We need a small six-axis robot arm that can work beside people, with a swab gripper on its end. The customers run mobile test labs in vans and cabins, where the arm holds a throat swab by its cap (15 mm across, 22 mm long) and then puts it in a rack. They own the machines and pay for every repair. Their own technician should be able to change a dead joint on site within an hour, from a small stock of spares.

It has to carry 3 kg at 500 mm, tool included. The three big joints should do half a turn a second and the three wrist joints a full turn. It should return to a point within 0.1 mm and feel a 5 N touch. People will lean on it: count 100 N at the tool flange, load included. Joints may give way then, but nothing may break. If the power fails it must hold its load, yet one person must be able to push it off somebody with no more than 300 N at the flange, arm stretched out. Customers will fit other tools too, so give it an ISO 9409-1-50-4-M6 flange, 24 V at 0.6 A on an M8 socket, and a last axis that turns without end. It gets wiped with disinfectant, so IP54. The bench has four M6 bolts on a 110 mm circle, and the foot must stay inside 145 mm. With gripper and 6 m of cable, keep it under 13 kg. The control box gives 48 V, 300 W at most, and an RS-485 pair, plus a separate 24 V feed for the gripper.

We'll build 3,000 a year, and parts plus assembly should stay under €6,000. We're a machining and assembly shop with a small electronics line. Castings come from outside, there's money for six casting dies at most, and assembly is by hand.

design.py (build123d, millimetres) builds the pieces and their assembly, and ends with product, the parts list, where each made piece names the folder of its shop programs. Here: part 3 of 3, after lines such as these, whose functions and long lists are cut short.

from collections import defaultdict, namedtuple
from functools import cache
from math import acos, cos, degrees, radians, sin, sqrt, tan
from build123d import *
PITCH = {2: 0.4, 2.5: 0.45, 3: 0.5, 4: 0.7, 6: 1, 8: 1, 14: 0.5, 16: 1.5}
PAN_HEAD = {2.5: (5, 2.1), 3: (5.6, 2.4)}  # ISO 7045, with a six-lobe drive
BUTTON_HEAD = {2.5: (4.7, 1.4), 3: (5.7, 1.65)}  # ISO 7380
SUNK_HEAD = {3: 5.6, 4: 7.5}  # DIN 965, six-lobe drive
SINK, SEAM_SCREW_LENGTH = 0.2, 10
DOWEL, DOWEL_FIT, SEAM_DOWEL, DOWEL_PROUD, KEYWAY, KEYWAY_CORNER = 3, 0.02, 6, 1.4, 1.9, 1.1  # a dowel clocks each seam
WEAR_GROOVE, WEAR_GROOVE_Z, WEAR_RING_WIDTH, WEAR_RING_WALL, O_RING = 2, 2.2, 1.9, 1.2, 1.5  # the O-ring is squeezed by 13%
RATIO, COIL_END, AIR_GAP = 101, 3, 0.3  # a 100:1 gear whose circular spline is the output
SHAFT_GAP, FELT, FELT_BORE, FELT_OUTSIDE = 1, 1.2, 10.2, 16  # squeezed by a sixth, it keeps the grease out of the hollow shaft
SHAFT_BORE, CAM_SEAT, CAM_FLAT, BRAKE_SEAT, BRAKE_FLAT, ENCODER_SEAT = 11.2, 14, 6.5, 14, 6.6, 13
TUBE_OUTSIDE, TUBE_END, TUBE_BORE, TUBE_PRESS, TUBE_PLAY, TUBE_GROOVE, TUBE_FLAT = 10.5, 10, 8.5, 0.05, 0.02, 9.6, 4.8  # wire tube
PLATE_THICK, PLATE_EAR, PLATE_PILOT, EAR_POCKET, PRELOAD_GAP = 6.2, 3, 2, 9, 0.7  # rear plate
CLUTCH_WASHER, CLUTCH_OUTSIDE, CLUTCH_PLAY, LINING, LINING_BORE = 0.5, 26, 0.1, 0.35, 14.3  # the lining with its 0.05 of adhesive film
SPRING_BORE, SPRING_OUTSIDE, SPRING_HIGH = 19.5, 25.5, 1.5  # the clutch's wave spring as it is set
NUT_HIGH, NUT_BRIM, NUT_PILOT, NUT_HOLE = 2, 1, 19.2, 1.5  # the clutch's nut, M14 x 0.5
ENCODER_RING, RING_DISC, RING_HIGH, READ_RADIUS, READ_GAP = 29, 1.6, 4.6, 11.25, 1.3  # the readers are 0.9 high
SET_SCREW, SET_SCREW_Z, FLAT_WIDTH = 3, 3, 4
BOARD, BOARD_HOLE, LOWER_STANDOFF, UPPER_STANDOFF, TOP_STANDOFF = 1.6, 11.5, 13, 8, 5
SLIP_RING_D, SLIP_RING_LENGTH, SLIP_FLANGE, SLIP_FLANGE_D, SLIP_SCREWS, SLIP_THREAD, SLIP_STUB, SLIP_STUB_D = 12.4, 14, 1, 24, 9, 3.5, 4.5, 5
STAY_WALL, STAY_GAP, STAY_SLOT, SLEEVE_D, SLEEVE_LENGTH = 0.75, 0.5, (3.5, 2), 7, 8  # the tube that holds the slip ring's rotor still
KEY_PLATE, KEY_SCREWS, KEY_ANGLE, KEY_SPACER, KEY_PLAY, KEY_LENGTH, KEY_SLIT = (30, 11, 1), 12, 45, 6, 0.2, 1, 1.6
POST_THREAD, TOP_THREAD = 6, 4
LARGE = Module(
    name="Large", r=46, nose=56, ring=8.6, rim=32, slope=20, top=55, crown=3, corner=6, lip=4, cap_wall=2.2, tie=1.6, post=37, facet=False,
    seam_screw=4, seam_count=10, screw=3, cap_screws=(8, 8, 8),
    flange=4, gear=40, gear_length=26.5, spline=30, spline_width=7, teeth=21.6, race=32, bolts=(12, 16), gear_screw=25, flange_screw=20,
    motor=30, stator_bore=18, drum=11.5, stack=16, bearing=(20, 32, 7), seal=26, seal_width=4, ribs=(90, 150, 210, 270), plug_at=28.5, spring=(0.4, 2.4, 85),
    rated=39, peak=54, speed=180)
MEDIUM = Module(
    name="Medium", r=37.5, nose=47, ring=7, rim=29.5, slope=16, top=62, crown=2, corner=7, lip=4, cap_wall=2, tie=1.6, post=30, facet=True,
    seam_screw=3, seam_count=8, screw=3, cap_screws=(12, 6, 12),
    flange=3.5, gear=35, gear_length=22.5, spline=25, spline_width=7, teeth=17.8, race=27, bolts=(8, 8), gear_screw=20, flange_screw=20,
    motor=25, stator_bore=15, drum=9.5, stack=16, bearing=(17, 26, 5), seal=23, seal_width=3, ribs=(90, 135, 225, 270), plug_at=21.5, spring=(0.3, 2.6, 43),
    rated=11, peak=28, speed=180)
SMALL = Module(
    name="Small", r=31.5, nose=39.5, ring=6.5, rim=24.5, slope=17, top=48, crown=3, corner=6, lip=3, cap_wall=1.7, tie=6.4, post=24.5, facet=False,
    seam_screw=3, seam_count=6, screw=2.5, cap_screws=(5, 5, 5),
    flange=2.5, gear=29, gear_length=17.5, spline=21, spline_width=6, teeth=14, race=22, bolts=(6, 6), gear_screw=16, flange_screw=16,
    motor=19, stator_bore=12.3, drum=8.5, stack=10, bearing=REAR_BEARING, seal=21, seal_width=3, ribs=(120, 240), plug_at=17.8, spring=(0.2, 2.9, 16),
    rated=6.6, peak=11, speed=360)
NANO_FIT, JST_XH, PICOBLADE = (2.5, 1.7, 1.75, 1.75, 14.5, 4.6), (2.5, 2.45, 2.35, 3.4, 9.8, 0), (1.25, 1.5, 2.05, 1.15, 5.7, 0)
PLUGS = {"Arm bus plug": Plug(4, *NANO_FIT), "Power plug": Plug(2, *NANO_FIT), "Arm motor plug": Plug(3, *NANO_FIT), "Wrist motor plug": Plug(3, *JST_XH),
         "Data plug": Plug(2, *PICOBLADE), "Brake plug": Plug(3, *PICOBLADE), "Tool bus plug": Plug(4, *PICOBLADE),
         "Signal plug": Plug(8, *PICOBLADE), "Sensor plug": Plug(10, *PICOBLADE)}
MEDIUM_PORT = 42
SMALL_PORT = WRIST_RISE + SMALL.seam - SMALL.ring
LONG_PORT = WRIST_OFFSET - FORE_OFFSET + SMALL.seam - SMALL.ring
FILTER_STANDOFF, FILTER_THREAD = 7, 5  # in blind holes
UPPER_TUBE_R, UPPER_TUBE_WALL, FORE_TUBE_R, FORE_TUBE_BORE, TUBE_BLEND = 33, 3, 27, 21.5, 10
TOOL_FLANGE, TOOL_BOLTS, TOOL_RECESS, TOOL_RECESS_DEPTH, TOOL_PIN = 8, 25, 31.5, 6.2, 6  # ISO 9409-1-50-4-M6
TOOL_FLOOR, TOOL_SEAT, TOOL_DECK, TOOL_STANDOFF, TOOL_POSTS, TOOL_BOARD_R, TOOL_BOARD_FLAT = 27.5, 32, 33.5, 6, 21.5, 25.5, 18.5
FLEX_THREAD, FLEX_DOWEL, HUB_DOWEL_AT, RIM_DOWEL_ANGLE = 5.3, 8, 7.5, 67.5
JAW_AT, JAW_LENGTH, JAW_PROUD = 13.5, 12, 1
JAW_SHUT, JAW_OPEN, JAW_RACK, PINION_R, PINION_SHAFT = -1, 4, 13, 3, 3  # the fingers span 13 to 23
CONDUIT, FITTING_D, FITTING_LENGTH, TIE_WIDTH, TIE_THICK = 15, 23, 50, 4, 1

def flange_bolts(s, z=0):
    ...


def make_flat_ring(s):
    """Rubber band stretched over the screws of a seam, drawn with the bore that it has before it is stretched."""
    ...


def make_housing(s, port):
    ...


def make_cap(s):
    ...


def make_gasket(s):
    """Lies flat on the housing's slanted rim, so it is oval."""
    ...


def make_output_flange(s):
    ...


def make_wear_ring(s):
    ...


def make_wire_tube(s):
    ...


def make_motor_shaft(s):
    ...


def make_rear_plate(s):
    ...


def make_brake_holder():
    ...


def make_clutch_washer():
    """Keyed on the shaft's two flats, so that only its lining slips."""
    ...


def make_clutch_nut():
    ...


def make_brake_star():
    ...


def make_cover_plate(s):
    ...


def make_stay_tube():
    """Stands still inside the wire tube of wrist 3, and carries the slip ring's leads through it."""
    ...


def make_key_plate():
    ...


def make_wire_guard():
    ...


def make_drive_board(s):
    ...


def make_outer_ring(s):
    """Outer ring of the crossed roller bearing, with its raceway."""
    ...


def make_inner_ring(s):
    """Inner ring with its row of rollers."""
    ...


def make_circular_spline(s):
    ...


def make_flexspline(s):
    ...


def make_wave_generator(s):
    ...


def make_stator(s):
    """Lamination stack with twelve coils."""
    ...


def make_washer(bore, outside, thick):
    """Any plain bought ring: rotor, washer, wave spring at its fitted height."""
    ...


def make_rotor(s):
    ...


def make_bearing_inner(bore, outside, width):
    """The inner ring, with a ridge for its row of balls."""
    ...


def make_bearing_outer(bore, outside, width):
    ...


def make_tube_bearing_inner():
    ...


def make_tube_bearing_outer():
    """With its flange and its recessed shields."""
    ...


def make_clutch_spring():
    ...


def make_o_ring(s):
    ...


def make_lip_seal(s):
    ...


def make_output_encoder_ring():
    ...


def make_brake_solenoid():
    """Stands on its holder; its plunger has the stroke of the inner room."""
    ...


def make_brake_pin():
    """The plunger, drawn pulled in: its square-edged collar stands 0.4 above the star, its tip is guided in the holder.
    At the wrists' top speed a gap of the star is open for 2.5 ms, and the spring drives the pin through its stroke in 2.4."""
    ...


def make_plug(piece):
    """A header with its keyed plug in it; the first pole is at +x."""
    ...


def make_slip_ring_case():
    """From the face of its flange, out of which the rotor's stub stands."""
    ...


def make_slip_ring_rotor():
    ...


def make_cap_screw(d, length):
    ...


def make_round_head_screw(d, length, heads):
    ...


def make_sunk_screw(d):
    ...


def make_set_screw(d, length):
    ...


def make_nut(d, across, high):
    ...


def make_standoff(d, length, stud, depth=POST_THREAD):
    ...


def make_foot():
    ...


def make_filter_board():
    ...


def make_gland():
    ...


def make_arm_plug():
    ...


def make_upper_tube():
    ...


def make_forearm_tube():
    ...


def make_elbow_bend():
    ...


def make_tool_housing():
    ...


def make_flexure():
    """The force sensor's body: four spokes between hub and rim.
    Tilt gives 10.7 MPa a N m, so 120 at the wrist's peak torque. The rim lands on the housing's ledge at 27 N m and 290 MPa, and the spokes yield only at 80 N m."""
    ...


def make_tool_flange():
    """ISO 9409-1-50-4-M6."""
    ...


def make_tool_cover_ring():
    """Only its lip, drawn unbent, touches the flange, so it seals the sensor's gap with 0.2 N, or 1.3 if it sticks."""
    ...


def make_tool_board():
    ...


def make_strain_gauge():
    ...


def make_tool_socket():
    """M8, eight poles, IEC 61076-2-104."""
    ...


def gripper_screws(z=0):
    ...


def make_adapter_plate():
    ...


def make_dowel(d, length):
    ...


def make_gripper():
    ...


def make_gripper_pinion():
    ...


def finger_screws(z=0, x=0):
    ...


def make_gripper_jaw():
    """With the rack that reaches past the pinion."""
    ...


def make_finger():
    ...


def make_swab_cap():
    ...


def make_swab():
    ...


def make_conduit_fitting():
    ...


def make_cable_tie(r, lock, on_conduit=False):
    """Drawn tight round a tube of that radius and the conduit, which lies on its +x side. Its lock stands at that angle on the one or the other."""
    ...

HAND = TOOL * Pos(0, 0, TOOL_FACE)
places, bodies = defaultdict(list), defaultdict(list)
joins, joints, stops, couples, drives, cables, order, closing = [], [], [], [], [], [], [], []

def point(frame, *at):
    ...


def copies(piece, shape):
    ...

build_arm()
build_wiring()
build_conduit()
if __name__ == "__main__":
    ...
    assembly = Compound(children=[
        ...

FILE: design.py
        *copies("Medium housing", make_housing(MEDIUM, MEDIUM_PORT)),  # Medium housing
        *copies("Medium lip seal", make_lip_seal(MEDIUM)),  # Medium lip seal
        *copies("Medium stator", make_stator(MEDIUM)),  # Medium stator
        *copies("Medium motor shaft", make_motor_shaft(MEDIUM)),  # Medium motor shaft
        *copies("Medium rotor", make_rotor(MEDIUM)),  # Medium rotor
        *copies("Medium rear plate", make_rear_plate(MEDIUM)),  # Medium rear plate
        *copies("Medium flexspline", make_flexspline(MEDIUM)),  # Medium flexspline
        *copies("Medium wave generator", make_wave_generator(MEDIUM)),  # Medium wave generator
        *copies("Medium main bearing outer", make_outer_ring(MEDIUM)),  # Medium main bearing outer
        *copies("Medium main bearing inner", make_inner_ring(MEDIUM)),  # Medium main bearing inner
        *copies("Medium circular spline", make_circular_spline(MEDIUM)),  # Medium circular spline
        *copies("Medium output flange", make_output_flange(MEDIUM)),  # Medium output flange
        *copies("Medium wire tube", make_wire_tube(MEDIUM)),  # Medium wire tube
        *copies("Medium wear ring", make_wear_ring(MEDIUM)),  # Medium wear ring
        *copies("Medium O-ring", make_o_ring(MEDIUM)),  # Medium O-ring
        *copies("Medium drive board", make_drive_board(MEDIUM)),  # Medium drive board
        *copies("Medium cover plate", make_cover_plate(MEDIUM)),  # Medium cover plate
        *copies("Medium cap gasket", make_gasket(MEDIUM)),  # Medium cap gasket
        *copies("Medium cap", make_cap(MEDIUM)),  # Medium cap
        *copies("Medium flat ring", make_flat_ring(MEDIUM)),  # Medium flat ring
        *copies("Small flat ring", make_flat_ring(SMALL)),  # Small flat ring
        *copies("Small housing", make_housing(SMALL, SMALL_PORT)),  # Small housing
        *copies("Small lip seal", make_lip_seal(SMALL)),  # Small lip seal
        *copies("Small stator", make_stator(SMALL)),  # Small stator
        *copies("Small motor shaft", make_motor_shaft(SMALL)),  # Small motor shaft

        *copies("Small rotor", make_rotor(SMALL)),  # Small rotor
        *copies("Small rear plate", make_rear_plate(SMALL)),  # Small rear plate
        *copies("Small flexspline", make_flexspline(SMALL)),  # Small flexspline
        *copies("Small wave generator", make_wave_generator(SMALL)),  # Small wave generator
        *copies("Small main bearing outer", make_outer_ring(SMALL)),  # Small main bearing outer
        *copies("Small main bearing inner", make_inner_ring(SMALL)),  # Small main bearing inner
        *copies("Small circular spline", make_circular_spline(SMALL)),  # Small circular spline
        *copies("Small output flange", make_output_flange(SMALL)),  # Small output flange
        *copies("Small wire tube", make_wire_tube(SMALL)),  # Small wire tube
        *copies("Small wear ring", make_wear_ring(SMALL)),  # Small wear ring
        *copies("Small O-ring", make_o_ring(SMALL)),  # Small O-ring
        *copies("Small drive board", make_drive_board(SMALL)),  # Small drive board
        *copies("Small cover plate", make_cover_plate(SMALL)),  # Small cover plate
        *copies("Small cap gasket", make_gasket(SMALL)),  # Small cap gasket
        *copies("Small cap", make_cap(SMALL)),  # Small cap
        *copies("Foot", make_foot()),  # Foot
        *copies("Cable gland", make_gland()),  # Cable gland
        *copies("Filter board", make_filter_board()),  # Filter board
        *copies("Arm bus plug", make_plug("Arm bus plug")),  # Arm bus plug
        *copies("Power plug", make_plug("Power plug")),  # Power plug
        *copies("Data plug", make_plug("Data plug")),  # Data plug
        *copies("Brake plug", make_plug("Brake plug")),  # Brake plug
        *copies("Bearing 6804 outer", make_bearing_outer(*LARGE.bearing)),  # Bearing 6804 outer
        *copies("Bearing 6804 inner", make_bearing_inner(*LARGE.bearing)),  # Bearing 6804 inner
        *copies("Bearing 6802 outer", make_bearing_outer(*SMALL.bearing)),  # Bearing 6802 outer
        *copies("Bearing 6802 inner", make_bearing_inner(*SMALL.bearing)),  # Bearing 6802 inner
        *copies("Preload wave spring", make_washer(19.5, 23.5, PRELOAD_GAP)),  # Preload wave spring
        *copies("Clutch washer", make_clutch_washer()),  # Clutch washer
        *copies("Clutch lining", make_washer(LINING_BORE, CLUTCH_OUTSIDE, LINING)),  # Clutch lining
        *copies("Brake holder", make_brake_holder()),  # Brake holder
        *copies("Brake star", make_brake_star()),  # Brake star
        *copies("Large clutch spring", make_clutch_spring()),  # Large clutch spring
        *copies("Medium clutch spring", make_clutch_spring()),  # Medium clutch spring
        *copies("Small clutch spring", make_clutch_spring()),  # Small clutch spring
        *copies("Felt ring", make_washer(FELT_BORE, FELT_OUTSIDE, FELT)),  # Felt ring
        *copies("Clutch nut", make_clutch_nut()),  # Clutch nut
        *copies("Motor encoder ring", make_washer(ENCODER_SEAT, ENCODER_RING, RING_DISC)),  # Motor encoder ring
        *copies("Brake solenoid", make_brake_solenoid()),  # Brake solenoid
        *copies("Brake pin", make_brake_pin()),  # Brake pin
        *copies("Arm motor plug", make_plug("Arm motor plug")),  # Arm motor plug
        *copies("Output encoder ring", make_output_encoder_ring()),  # Output encoder ring
        *copies("Tube bearing outer", make_tube_bearing_outer()),  # Tube bearing outer
        *copies("Tube bearing inner", make_tube_bearing_inner()),  # Tube bearing inner
        *copies("Wire guard", make_wire_guard()),  # Wire guard
        *copies("Upper tube", make_upper_tube()),  # Upper tube
        *copies("Bearing 6803 outer", make_bearing_outer(*MEDIUM.bearing)),  # Bearing 6803 outer
        *copies("Bearing 6803 inner", make_bearing_inner(*MEDIUM.bearing)),  # Bearing 6803 inner
        *copies("Elbow bend", make_elbow_bend()),  # Elbow bend
        *copies("Forearm tube", make_forearm_tube()),  # Forearm tube
        *copies("Wrist motor plug", make_plug("Wrist motor plug")),  # Wrist motor plug
        *copies("Long housing", make_housing(SMALL, LONG_PORT)),  # Long housing
        *copies("Slip ring case", make_slip_ring_case()),  # Slip ring case
        *copies("Slip ring rotor", make_slip_ring_rotor()),  # Slip ring rotor
        *copies("Slip ring spacer", make_washer(2.2, 4, KEY_SPACER)),  # Slip ring spacer
        *copies("Drive sleeve", make_washer(SLIP_STUB_D - 0.3, SLEEVE_D, SLEEVE_LENGTH)),  # Drive sleeve
        *copies("Stay tube", make_stay_tube()),  # Stay tube
        *copies("Key plate", make_key_plate()),  # Key plate
        *copies("Tool flange", make_tool_flange()),  # Tool flange
        *copies("Sensor flexure", make_flexure()),  # Sensor flexure
        *copies("Strain gauge", make_strain_gauge()),  # Strain gauge
        *copies("Tool housing", make_tool_housing()),  # Tool housing
        *copies("Tool socket", make_tool_socket()),  # Tool socket
        *copies("Tool cover ring", make_tool_cover_ring()),  # Tool cover ring
        *copies("Tool standoff", make_standoff(2.5, TOOL_STANDOFF, 4, TOOL_STANDOFF - 1)),  # Tool standoff
        *copies("Tool board", make_tool_board()),  # Tool board
        *copies("Tool bus plug", make_plug("Tool bus plug")),  # Tool bus plug
        *copies("Signal plug", make_plug("Signal plug")),  # Signal plug
        *copies("Sensor plug", make_plug("Sensor plug")),  # Sensor plug
        *copies("Adapter plate", make_adapter_plate()),  # Adapter plate
        *copies("Gripper", make_gripper()),  # Gripper
        *copies("Gripper jaw", make_gripper_jaw()),  # Gripper jaw
        *copies("Gripper pinion", make_gripper_pinion()),  # Gripper pinion
        *copies("Finger", make_finger()),  # Finger
        *copies("Dowel", make_dowel(TOOL_PIN, 10)),  # Dowel
        *copies("Seam dowel", make_dowel(DOWEL, SEAM_DOWEL)),  # Seam dowel
        *copies("Sensor dowel", make_dowel(DOWEL, FLEX_DOWEL)),  # Sensor dowel
        *copies("Conduit fitting", make_conduit_fitting()),  # Conduit fitting
        *copies("Lock nut", make_nut(16, 20, 5)),  # Lock nut
        *copies("Swab cap", make_swab_cap()),  # Swab cap
        *copies("Swab", make_swab()),  # Swab
        *copies("Arm cable plug", make_arm_plug()),  # Arm cable plug
        *copies("Wrist tie", make_cable_tie(SMALL.r, 90)),  # Wrist tie
        *copies("Forearm tie", make_cable_tie(FORE_TUBE_R, -45, True)),  # Forearm tie
        *copies("Upper tie", make_cable_tie(UPPER_TUBE_R, -60, True)),  # Upper tie
        *copies("Board screw M2.5x6", make_round_head_screw(2.5, 6, BUTTON_HEAD)),  # Board screw M2.5x6
        *copies("Board screw M3x6", make_round_head_screw(3, 6, BUTTON_HEAD)),  # Board screw M3x6
        *copies("Cap screw M2.5x5", make_round_head_screw(2.5, 5, PAN_HEAD)),  # Cap screw M2.5x5
        *copies("Cap screw M3x12", make_round_head_screw(3, 12, PAN_HEAD)),  # Cap screw M3x12
        *copies("Cap screw M3x6", make_round_head_screw(3, 6, PAN_HEAD)),  # Cap screw M3x6
        *copies("Cap screw M3x8", make_round_head_screw(3, 8, PAN_HEAD)),  # Cap screw M3x8
        *copies("Filter standoff", make_standoff(3, FILTER_STANDOFF, 4)),  # Filter standoff
        *copies("Lower standoff M2.5", make_standoff(2.5, LOWER_STANDOFF, 8)),  # Lower standoff M2.5
        *copies("Lower standoff M3", make_standoff(3, LOWER_STANDOFF, 8)),  # Lower standoff M3
        *copies("Screw M2.5x16", make_cap_screw(2.5, 16)),  # Screw M2.5x16
        *copies("Screw M2x4", make_cap_screw(2, 4)),  # Screw M2x4
        *copies("Screw M2x12", make_cap_screw(2, 12)),  # Screw M2x12
        *copies("Nut M2", make_nut(2, 4, 1.6)),  # Nut M2
        *copies("Set screw", make_set_screw(2, SET_SCREW)),  # Set screw
        *copies("Screw M3x10", make_cap_screw(3, 10)),  # Screw M3x10
        *copies("Screw M3x16", make_cap_screw(3, 16)),  # Screw M3x16
        *copies("Screw M3x20", make_cap_screw(3, 20)),  # Screw M3x20
        *copies("Screw M3x25", make_cap_screw(3, 25)),  # Screw M3x25
        *copies("Screw M4x10", make_cap_screw(4, 10)),  # Screw M4x10
        *copies("Screw M6x10", make_cap_screw(6, 10)),  # Screw M6x10
        *copies("Seam screw M3", make_sunk_screw(3)),  # Seam screw M3
        *copies("Seam screw M4", make_sunk_screw(4)),  # Seam screw M4
        *copies("Top standoff M2.5", make_standoff(2.5, TOP_STANDOFF, 6, TOP_THREAD)),  # Top standoff M2.5
        *copies("Top standoff M3", make_standoff(3, TOP_STANDOFF, 6, TOP_THREAD)),  # Top standoff M3
        *copies("Upper standoff M2.5", make_standoff(2.5, UPPER_STANDOFF, 6)),  # Upper standoff M2.5
        *copies("Upper standoff M3", make_standoff(3, UPPER_STANDOFF, 6)),  # Upper standoff M3
    ])

    def made(material, finish):
        return {"material": material, "finish": finish}

    def bought(name, finish, material, grams, threads=None, **more):
        return {"bought": name, "finish": finish, "material": material, "grams": grams, **({"threads": threads} if threads else {}), **more}

    def thread(male, d, start, end, at=(0, 0)):
        return {"male": male, "d": d, "pitch": PITCH[d], "from": [*at[:2], start], "to": [*at[:2], end]}

    def standoff(d, length, stud, depth=POST_THREAD):
        return bought(f"hexagon standoff M{d} x {length}, male-female, stud {stud}", "nickel", "brass", round(0.05 * d * length, 1),
                      [thread(True, d, 0, -stud), thread(False, d, length, length - depth)])

    GREY = "#77787a paint"
    BRIGHT, CASTING = made("aluminium 6061-T6", "aluminium"), made("aluminium A380", GREY)
    RUBBER, CIRCUIT = made("rubber NBR", "black rubber"), made("FR4", "green plastic")
    SOLENOID = "brake solenoid actuator 48 V, 96 ohm, pulsed to 0.4 W to hold, tubular 11 x 12, 2 mm stroke, return spring 2 N pulled in and 1.5 N out"
    TRACKS = "nonius tracks of 32 and 31 pole pairs"
    SLIP_RING = f"capsule slip ring {SLIP_RING_D} x {SLIP_RING_LENGTH} mm with flange, 4 ways of 2 A, 48 V"
    HAND_UNIT = "parallel gripper with servo motor 24 V 15 W, gearbox and rack, 20 N"
    pieces = {
        **dict.fromkeys(("Foot", "Upper tube", "Forearm tube", "Tool housing", "Tool flange"), BRIGHT),
        "Long housing": CASTING,
        "Elbow bend": made("aluminium A356", GREY),
        **dict.fromkeys(("Filter board", "Tool board"), CIRCUIT),
        "Sensor flexure": made("aluminium 7075-T6", "aluminium"),
        "Tool cover ring": made("silicone", "grey rubber"),
        "Brake star": made("spring steel", "blackened steel"),
        "Clutch washer": made("spring steel", "blackened steel"),
        "Clutch nut": {**made("brass C360", "brass"), "threads": [thread(False, BRAKE_SEAT, 0, NUT_HIGH)]},
        "Brake holder": made("brass C360", "brass"),
        **dict.fromkeys(("Stay tube", "Key plate"), made("stainless steel 304", "stainless steel")),
        "Wire guard": made("PA6", "black plastic"),
        "Adapter plate": made("aluminium 5052-H32", "aluminium"),
        "Finger": made("aluminium 6061-T6", "black anodised"),
        **{f"Bearing {code} {ring}": {"bought": f"BEARING {code}"} for code in (6802, 6803, 6804) for ring in ("inner", "outer")},
        **{name: {"bought": f"{standard} {name.split()[-1]}"} for name in places
           for start, standard in (("Screw M", "ISO4762"), ("Cap screw M", "ISO7045"), ("Board screw M", "ISO7380")) if name.startswith(start)},
        "Set screw": {"bought": f"ISO4026 M2x{SET_SCREW}"},
        "Nut M2": {"bought": "ISO4032 M2"},
        "Dowel": {"bought": "ISO2338 6x10"},
        "Seam dowel": {"bought": f"ISO2338 {DOWEL}x{SEAM_DOWEL}"},
        "Sensor dowel": {"bought": f"ISO2338 {DOWEL}x{FLEX_DOWEL}"},
        **{f"Tube bearing {ring}": bought("flanged ball bearing F6700 ZZ, 10 x 15 x 4", "steel", "hardened steel", grams) for ring, grams in (("outer", 1.4), ("inner", 0.8))},
        "Slip ring spacer": bought(f"plain spacer 2.2 x 4 x {KEY_SPACER}", "nickel", "brass", 0.4),
        "Cable gland": {"bought": "GLAND M16"},
        **{f"Seam screw M{d}": bought(f"countersunk six-lobe screw DIN 965 M{d}x{SEAM_SCREW_LENGTH}, 8.8, with thread locker", "zinc steel", "steel", grams,
                                      [thread(True, d, (d - SUNK_HEAD[d]) / 2, -SEAM_SCREW_LENGTH)]) for d, grams in ((3, 0.6), (4, 1.1))},
        **{f"Lower standoff M{d}": standoff(d, LOWER_STANDOFF, 8) for d in (2.5, 3)},
        **{f"Upper standoff M{d}": standoff(d, UPPER_STANDOFF, 6) for d in (2.5, 3)},
        **{f"Top standoff M{d}": standoff(d, TOP_STANDOFF, 6, TOP_THREAD) for d in (2.5, 3)},
        "Filter standoff": standoff(3, FILTER_STANDOFF, 4),
        "Tool standoff": standoff(2.5, TOOL_STANDOFF, 4, TOOL_STANDOFF - 1),
        "Preload wave spring": bought("wave spring washer 19.5 x 23.5 x 0.25, three waves, free height 1.5, 21 N at 0.7", "steel", "spring steel", 0.3),
        "Felt ring": bought(f"felt seal ring {FELT_BORE} x {FELT_OUTSIDE} x {FELT}, soft wool felt of 0.18 g/cm3, oiled", "white fabric", "felt", 0.1),
        "Drive sleeve": bought(f"silicone rubber sleeve 4.7 x {SLEEVE_D} x {SLEEVE_LENGTH}", "grey rubber", "silicone", 0.2),
        "Clutch lining": bought(f"friction washer {LINING_BORE} x {CLUTCH_OUTSIDE} x {LINING} with its adhesive film, dry aramid lining, friction 0.3 on steel", "#6b5a3c plastic", "phenolic laminate", 0.2),
        "Motor encoder ring": bought(f"magnetic encoder ring on a steel disc, 29 x 13, {TRACKS}", "dark grey plastic", "steel", 5),
        "Output encoder ring": bought(f"absolute magnetic encoder ring on hub, 29 x 10, {TRACKS}", "dark grey plastic", "steel", 8,
                                      [{"male": False, "d": 2, "pitch": PITCH[2], "from": [TUBE_END / 2 + SET_SCREW, 0, SET_SCREW_Z], "to": [TUBE_END / 2, 0, SET_SCREW_Z]}]),
        "Brake solenoid": bought(SOLENOID, "zinc steel", "steel", 7),
        "Brake pin": bought(SOLENOID, "steel", "hardened steel", 2.5),
        "Slip ring case": bought(SLIP_RING, "black plastic", "PA6", 3),
        "Slip ring rotor": bought(SLIP_RING, "brass", "PA6", 2),
        **{name: bought(f"keyed connector {series}, header and plug, {plug.poles} poles, {amps} A", "white plastic", "PA6", round(grams * plug.poles, 2))
           for name, plug in PLUGS.items() for sizes, series, amps, grams in ((NANO_FIT, "Nano-Fit", 8, 0.4), (JST_XH, "JST XH", 3, 0.2), (PICOBLADE, "PicoBlade", 1, 0.04))
           if plug[1:] == sizes},
        "Tool socket": bought("panel connector M8, 8 poles, IEC 61076-2-104", "nickel", "brass", 4, [thread(True, 8, 0, -6)]),
        "Arm cable plug": bought("circular connector plug, 2 power and 2 data poles, 48 V 10 A", "nickel", "zinc", 45),
        "Strain gauge": bought("foil strain gauge, half bridge for double bending, grids 4.6 apart, 1000 ohm", "#c8842a plastic", "PET", 0.02),
        "Gripper": bought(HAND_UNIT, "#4a4f50 paint", "aluminium", 270, [thread(False, 3, 0, 8, at) for at in gripper_screws()]),
        "Gripper jaw": bought(HAND_UNIT, "steel", "steel", 13, [thread(False, 3, JAW_PROUD, JAW_PROUD - 7, at) for at in finger_screws()]),
        "Gripper pinion": bought(HAND_UNIT, "steel", "steel", 1.3),
        "Conduit fitting": bought("straight conduit fitting M16 x 1.5 for 15 mm corrugated conduit", "dark grey plastic", "PA6", 13, [thread(True, 16, 0, -11)]),
        "Lock nut": bought("gland lock nut M16 x 1.5", "dark grey plastic", "PA6", 1, [thread(False, 16, 0, 5)]),
        "Swab cap": bought("sample tube cap", "#d8473c plastic", "PP", 2, prop=True),
        "Swab": bought("sampling swab", "white plastic", "PP", 1, prop=True),
    }
    for name, length in (("Wrist tie", 280), ("Forearm tie", 250), ("Upper tie", 300)):
        pieces[name] = bought(f"cable tie {length} x {TIE_WIDTH}", "black plastic", "PA6", 1.2, flexible=True)
    for s, size, gear_grams, motor_grams, rating in (
            (LARGE, 17, (55, 70, 215, 175, 70), (240, 65), "200 W, 0.8 Nm at 7 A peak"),
            (MEDIUM, 14, (45, 40, 150, 125, 50), (175, 45), "110 W, 0.42 Nm at 4 A peak"),
            (SMALL, 11, (30, 20, 75, 65, 35), (70, 17), "60 W, 0.16 Nm at 2.7 A peak")):
        gear = f"strain wave reducer, hat type, size {size}, 100:1, with crossed roller bearing"
        motor = f"frameless servo motor {2 * s.motor} x {s.stack + 2 * COIL_END}, 48 V {rating}"
        strip, free, newtons = s.spring
        spring = f"wave spring washer {SPRING_BORE} x {SPRING_OUTSIDE} x {strip}, three waves, free height {free}, {newtons} N at {SPRING_HIGH}"
        tapped = [thread(False, s.screw, s.race_z, s.floor - 2, at) for at in flange_bolts(s)]
        for part, grams in zip(("flexspline", "wave generator", "main bearing outer", "main bearing inner", "circular spline"), gear_grams):
            pieces[f"{s.name} {part}"] = bought(gear, "steel", "hardened steel", grams, tapped if part == "main bearing inner" else None)
        pieces.update({f"{s.name} {part}": what for part, what in {
            "housing": CASTING, "cap": made("PC-ABS", "#a3cbe8 plastic"), "cap gasket": made("foam", "black rubber"), "flat ring": RUBBER,
            "output flange": BRIGHT, "rear plate": BRIGHT, "wear ring": {**made("PTFE", "black plastic"), "flexible": True}, "wire tube": made("stainless steel 304", "stainless steel"),
            "motor shaft": {**made("alloy steel 42CrMo4", "steel"), "threads": [thread(True, BRAKE_SEAT, s.motor_ring_z, s.spring_z - CLUTCH_WASHER)]},
            "cover plate": made("aluminium 5052-H32", "aluminium"), "drive board": CIRCUIT,
            "stator": bought(motor, "copper", "steel", motor_grams[0]), "rotor": bought(motor, "nickel", "steel", motor_grams[1]),
            "clutch spring": bought(spring, "steel", "spring steel", round(1.7 * strip, 1)), "O-ring": {"bought": f"ORING {2 * s.bore:g}x{O_RING}"},
            "lip seal": bought(f"rotary shaft lip seal {s.bearing[0]} x {s.seal} x {s.seal_width}", "black rubber", "rubber NBR", 1.5)}.items()})
    pieces = {name: what if "bought" in what else {"folder": name.lower().replace(" ", "_"), **what} for name, what in pieces.items()}

    product = {
        "name": "Six-axis collaborative robot arm, 3 kg, with swab gripper",
        "yearly": 3000,
        "pieces": pieces,
        "bodies": dict(bodies),
        "joins": joins,
        "joints": joints,
        "stops": stops,
        "couples": couples,
        # Stretched out with its payload the arm asks 36 N m of the shoulder, 18 of the elbow and 5 of wrist 1. The elbow's motor gives 24 without a break;
        #   its 11 is the mean torque that the maker's size 14 gear bears while it turns.
        "drives": drives,
        "tools": [{"on": "Tool flange-1", "at": point(HAND), "payload_kg": 3}],
        # 48 V, 2 A usual and 6.3 A at most, which the control box shares out among the motors: control box > arm cable > filter board (8 A fuse, surge diode,
        #   choke) > red and black wires of 0.5 mm2 from drive board to drive board, by plugs of 8 A throughout (the three wrists and the tool end draw 4.3 A
        #   at their ratings) > 1 A fuse on the board of wrist 3 > slip ring (2 A) > tool board (0.35 A).
        # Stop button: the control box slows the arm under power, then cuts this rail. Its energy absorber stays on the arm's side of the contactors.
        # Each joint has two processors that read both encoders, the three currents, the rail and the bus. Either one alone stops the bridge and drops the brake:
        #   on a stop, a silent bus, a limit passed, or a rail outside 40 to 56 V. So a motor that feeds the cut rail can't keep the brakes off.
        # RS-485: the white and black pair, along the same way, ended on the tool board.
        # 12 V, 0.11 A, for the gate driver and 5 V, 0.2 A, for the encoders: two step-down converters on each drive board.
        # 3.3 V, 0.08 A: for the logic, from the 5 V by a regulator that loses 0.14 W; on the tool board (0.06 A) from the 24 V by a step-down converter.
        # Each motor: the bridge on its drive board, by the blue, green and yellow leads (7 A, 4 A and 2.7 A peak, by size).
        #   A shunt in each leg trips the bridge by a comparator; a thermistor beside it and the current's square give the motor's heat.
        # Each brake: two switches in series on its drive board, by the red and blue leads (48 V, 0.5 A for 50 ms to pull, then pulsed down to 0.06 A).
        # Each encoder: its ring is read by a chip on the drive board, the motor's from above and the output's from below. The field of poles
        #   1.28 wide falls to a twelfth with each millimetre, so the other ring, 2.5 further off, gives 0.2% of the signal.
        # Force sensor: eight half bridges, by the orange leads to the tool board's two converters (3.3 V).
        # 24 V, 0.6 A: made on the tool board, by the grey lead to the M8 socket.
        # Gripper: 24 V, 0.6 A and RS-485 from the control box, by its own cable in the conduit.
        "cables": cables,
        "order": order,
        "show": [
            {"move": {"base": -12, "shoulder": -14, "elbow": 12, "wrist 1": -2, "wrist 2": -12}, "seconds": 1.2},
            {"move": {"wrist 3": 90}, "seconds": 0.6},
            {"move": {"wrist 3": -60}, "seconds": 0.8},
            {"move": {"base": 45, "shoulder": -38, "elbow": 38, "wrist 1": 85, "wrist 2": -48, "wrist 3": 0}, "seconds": 1.8},
            {"move": {"shoulder": -44, "elbow": 22, "wrist 1": 63}, "seconds": 0.8},
            {"move": {"upper jaw": JAW_OPEN}, "seconds": 0.4},
            {"move": {"base": 0, "shoulder": 0, "elbow": 0, "wrist 1": 0, "wrist 2": 0, "upper jaw": 0}, "seconds": 1.8}],
        "stands": False,
        "mounted": ["Foot-1"],  # by the installer's four M6 bolts
        "spec": {"grams": 11200 + 450,
                 "volts": 48, "watts": 300, "ip": 54, "mates": [["Tool flange-1", "PCD 50"], ["Foot-1", "PCD 110"]],
                 "loads": [{"on": "Tool flange-1", "newtons": 100, "way": [0, 0, -1], "at": point(HAND)},  # the payload, and a hand that leans on it
                           *({"joint": drive["joint"], "newton_metres": drive["peak"]} for drive in drives if "brake" in drive)]},
    }
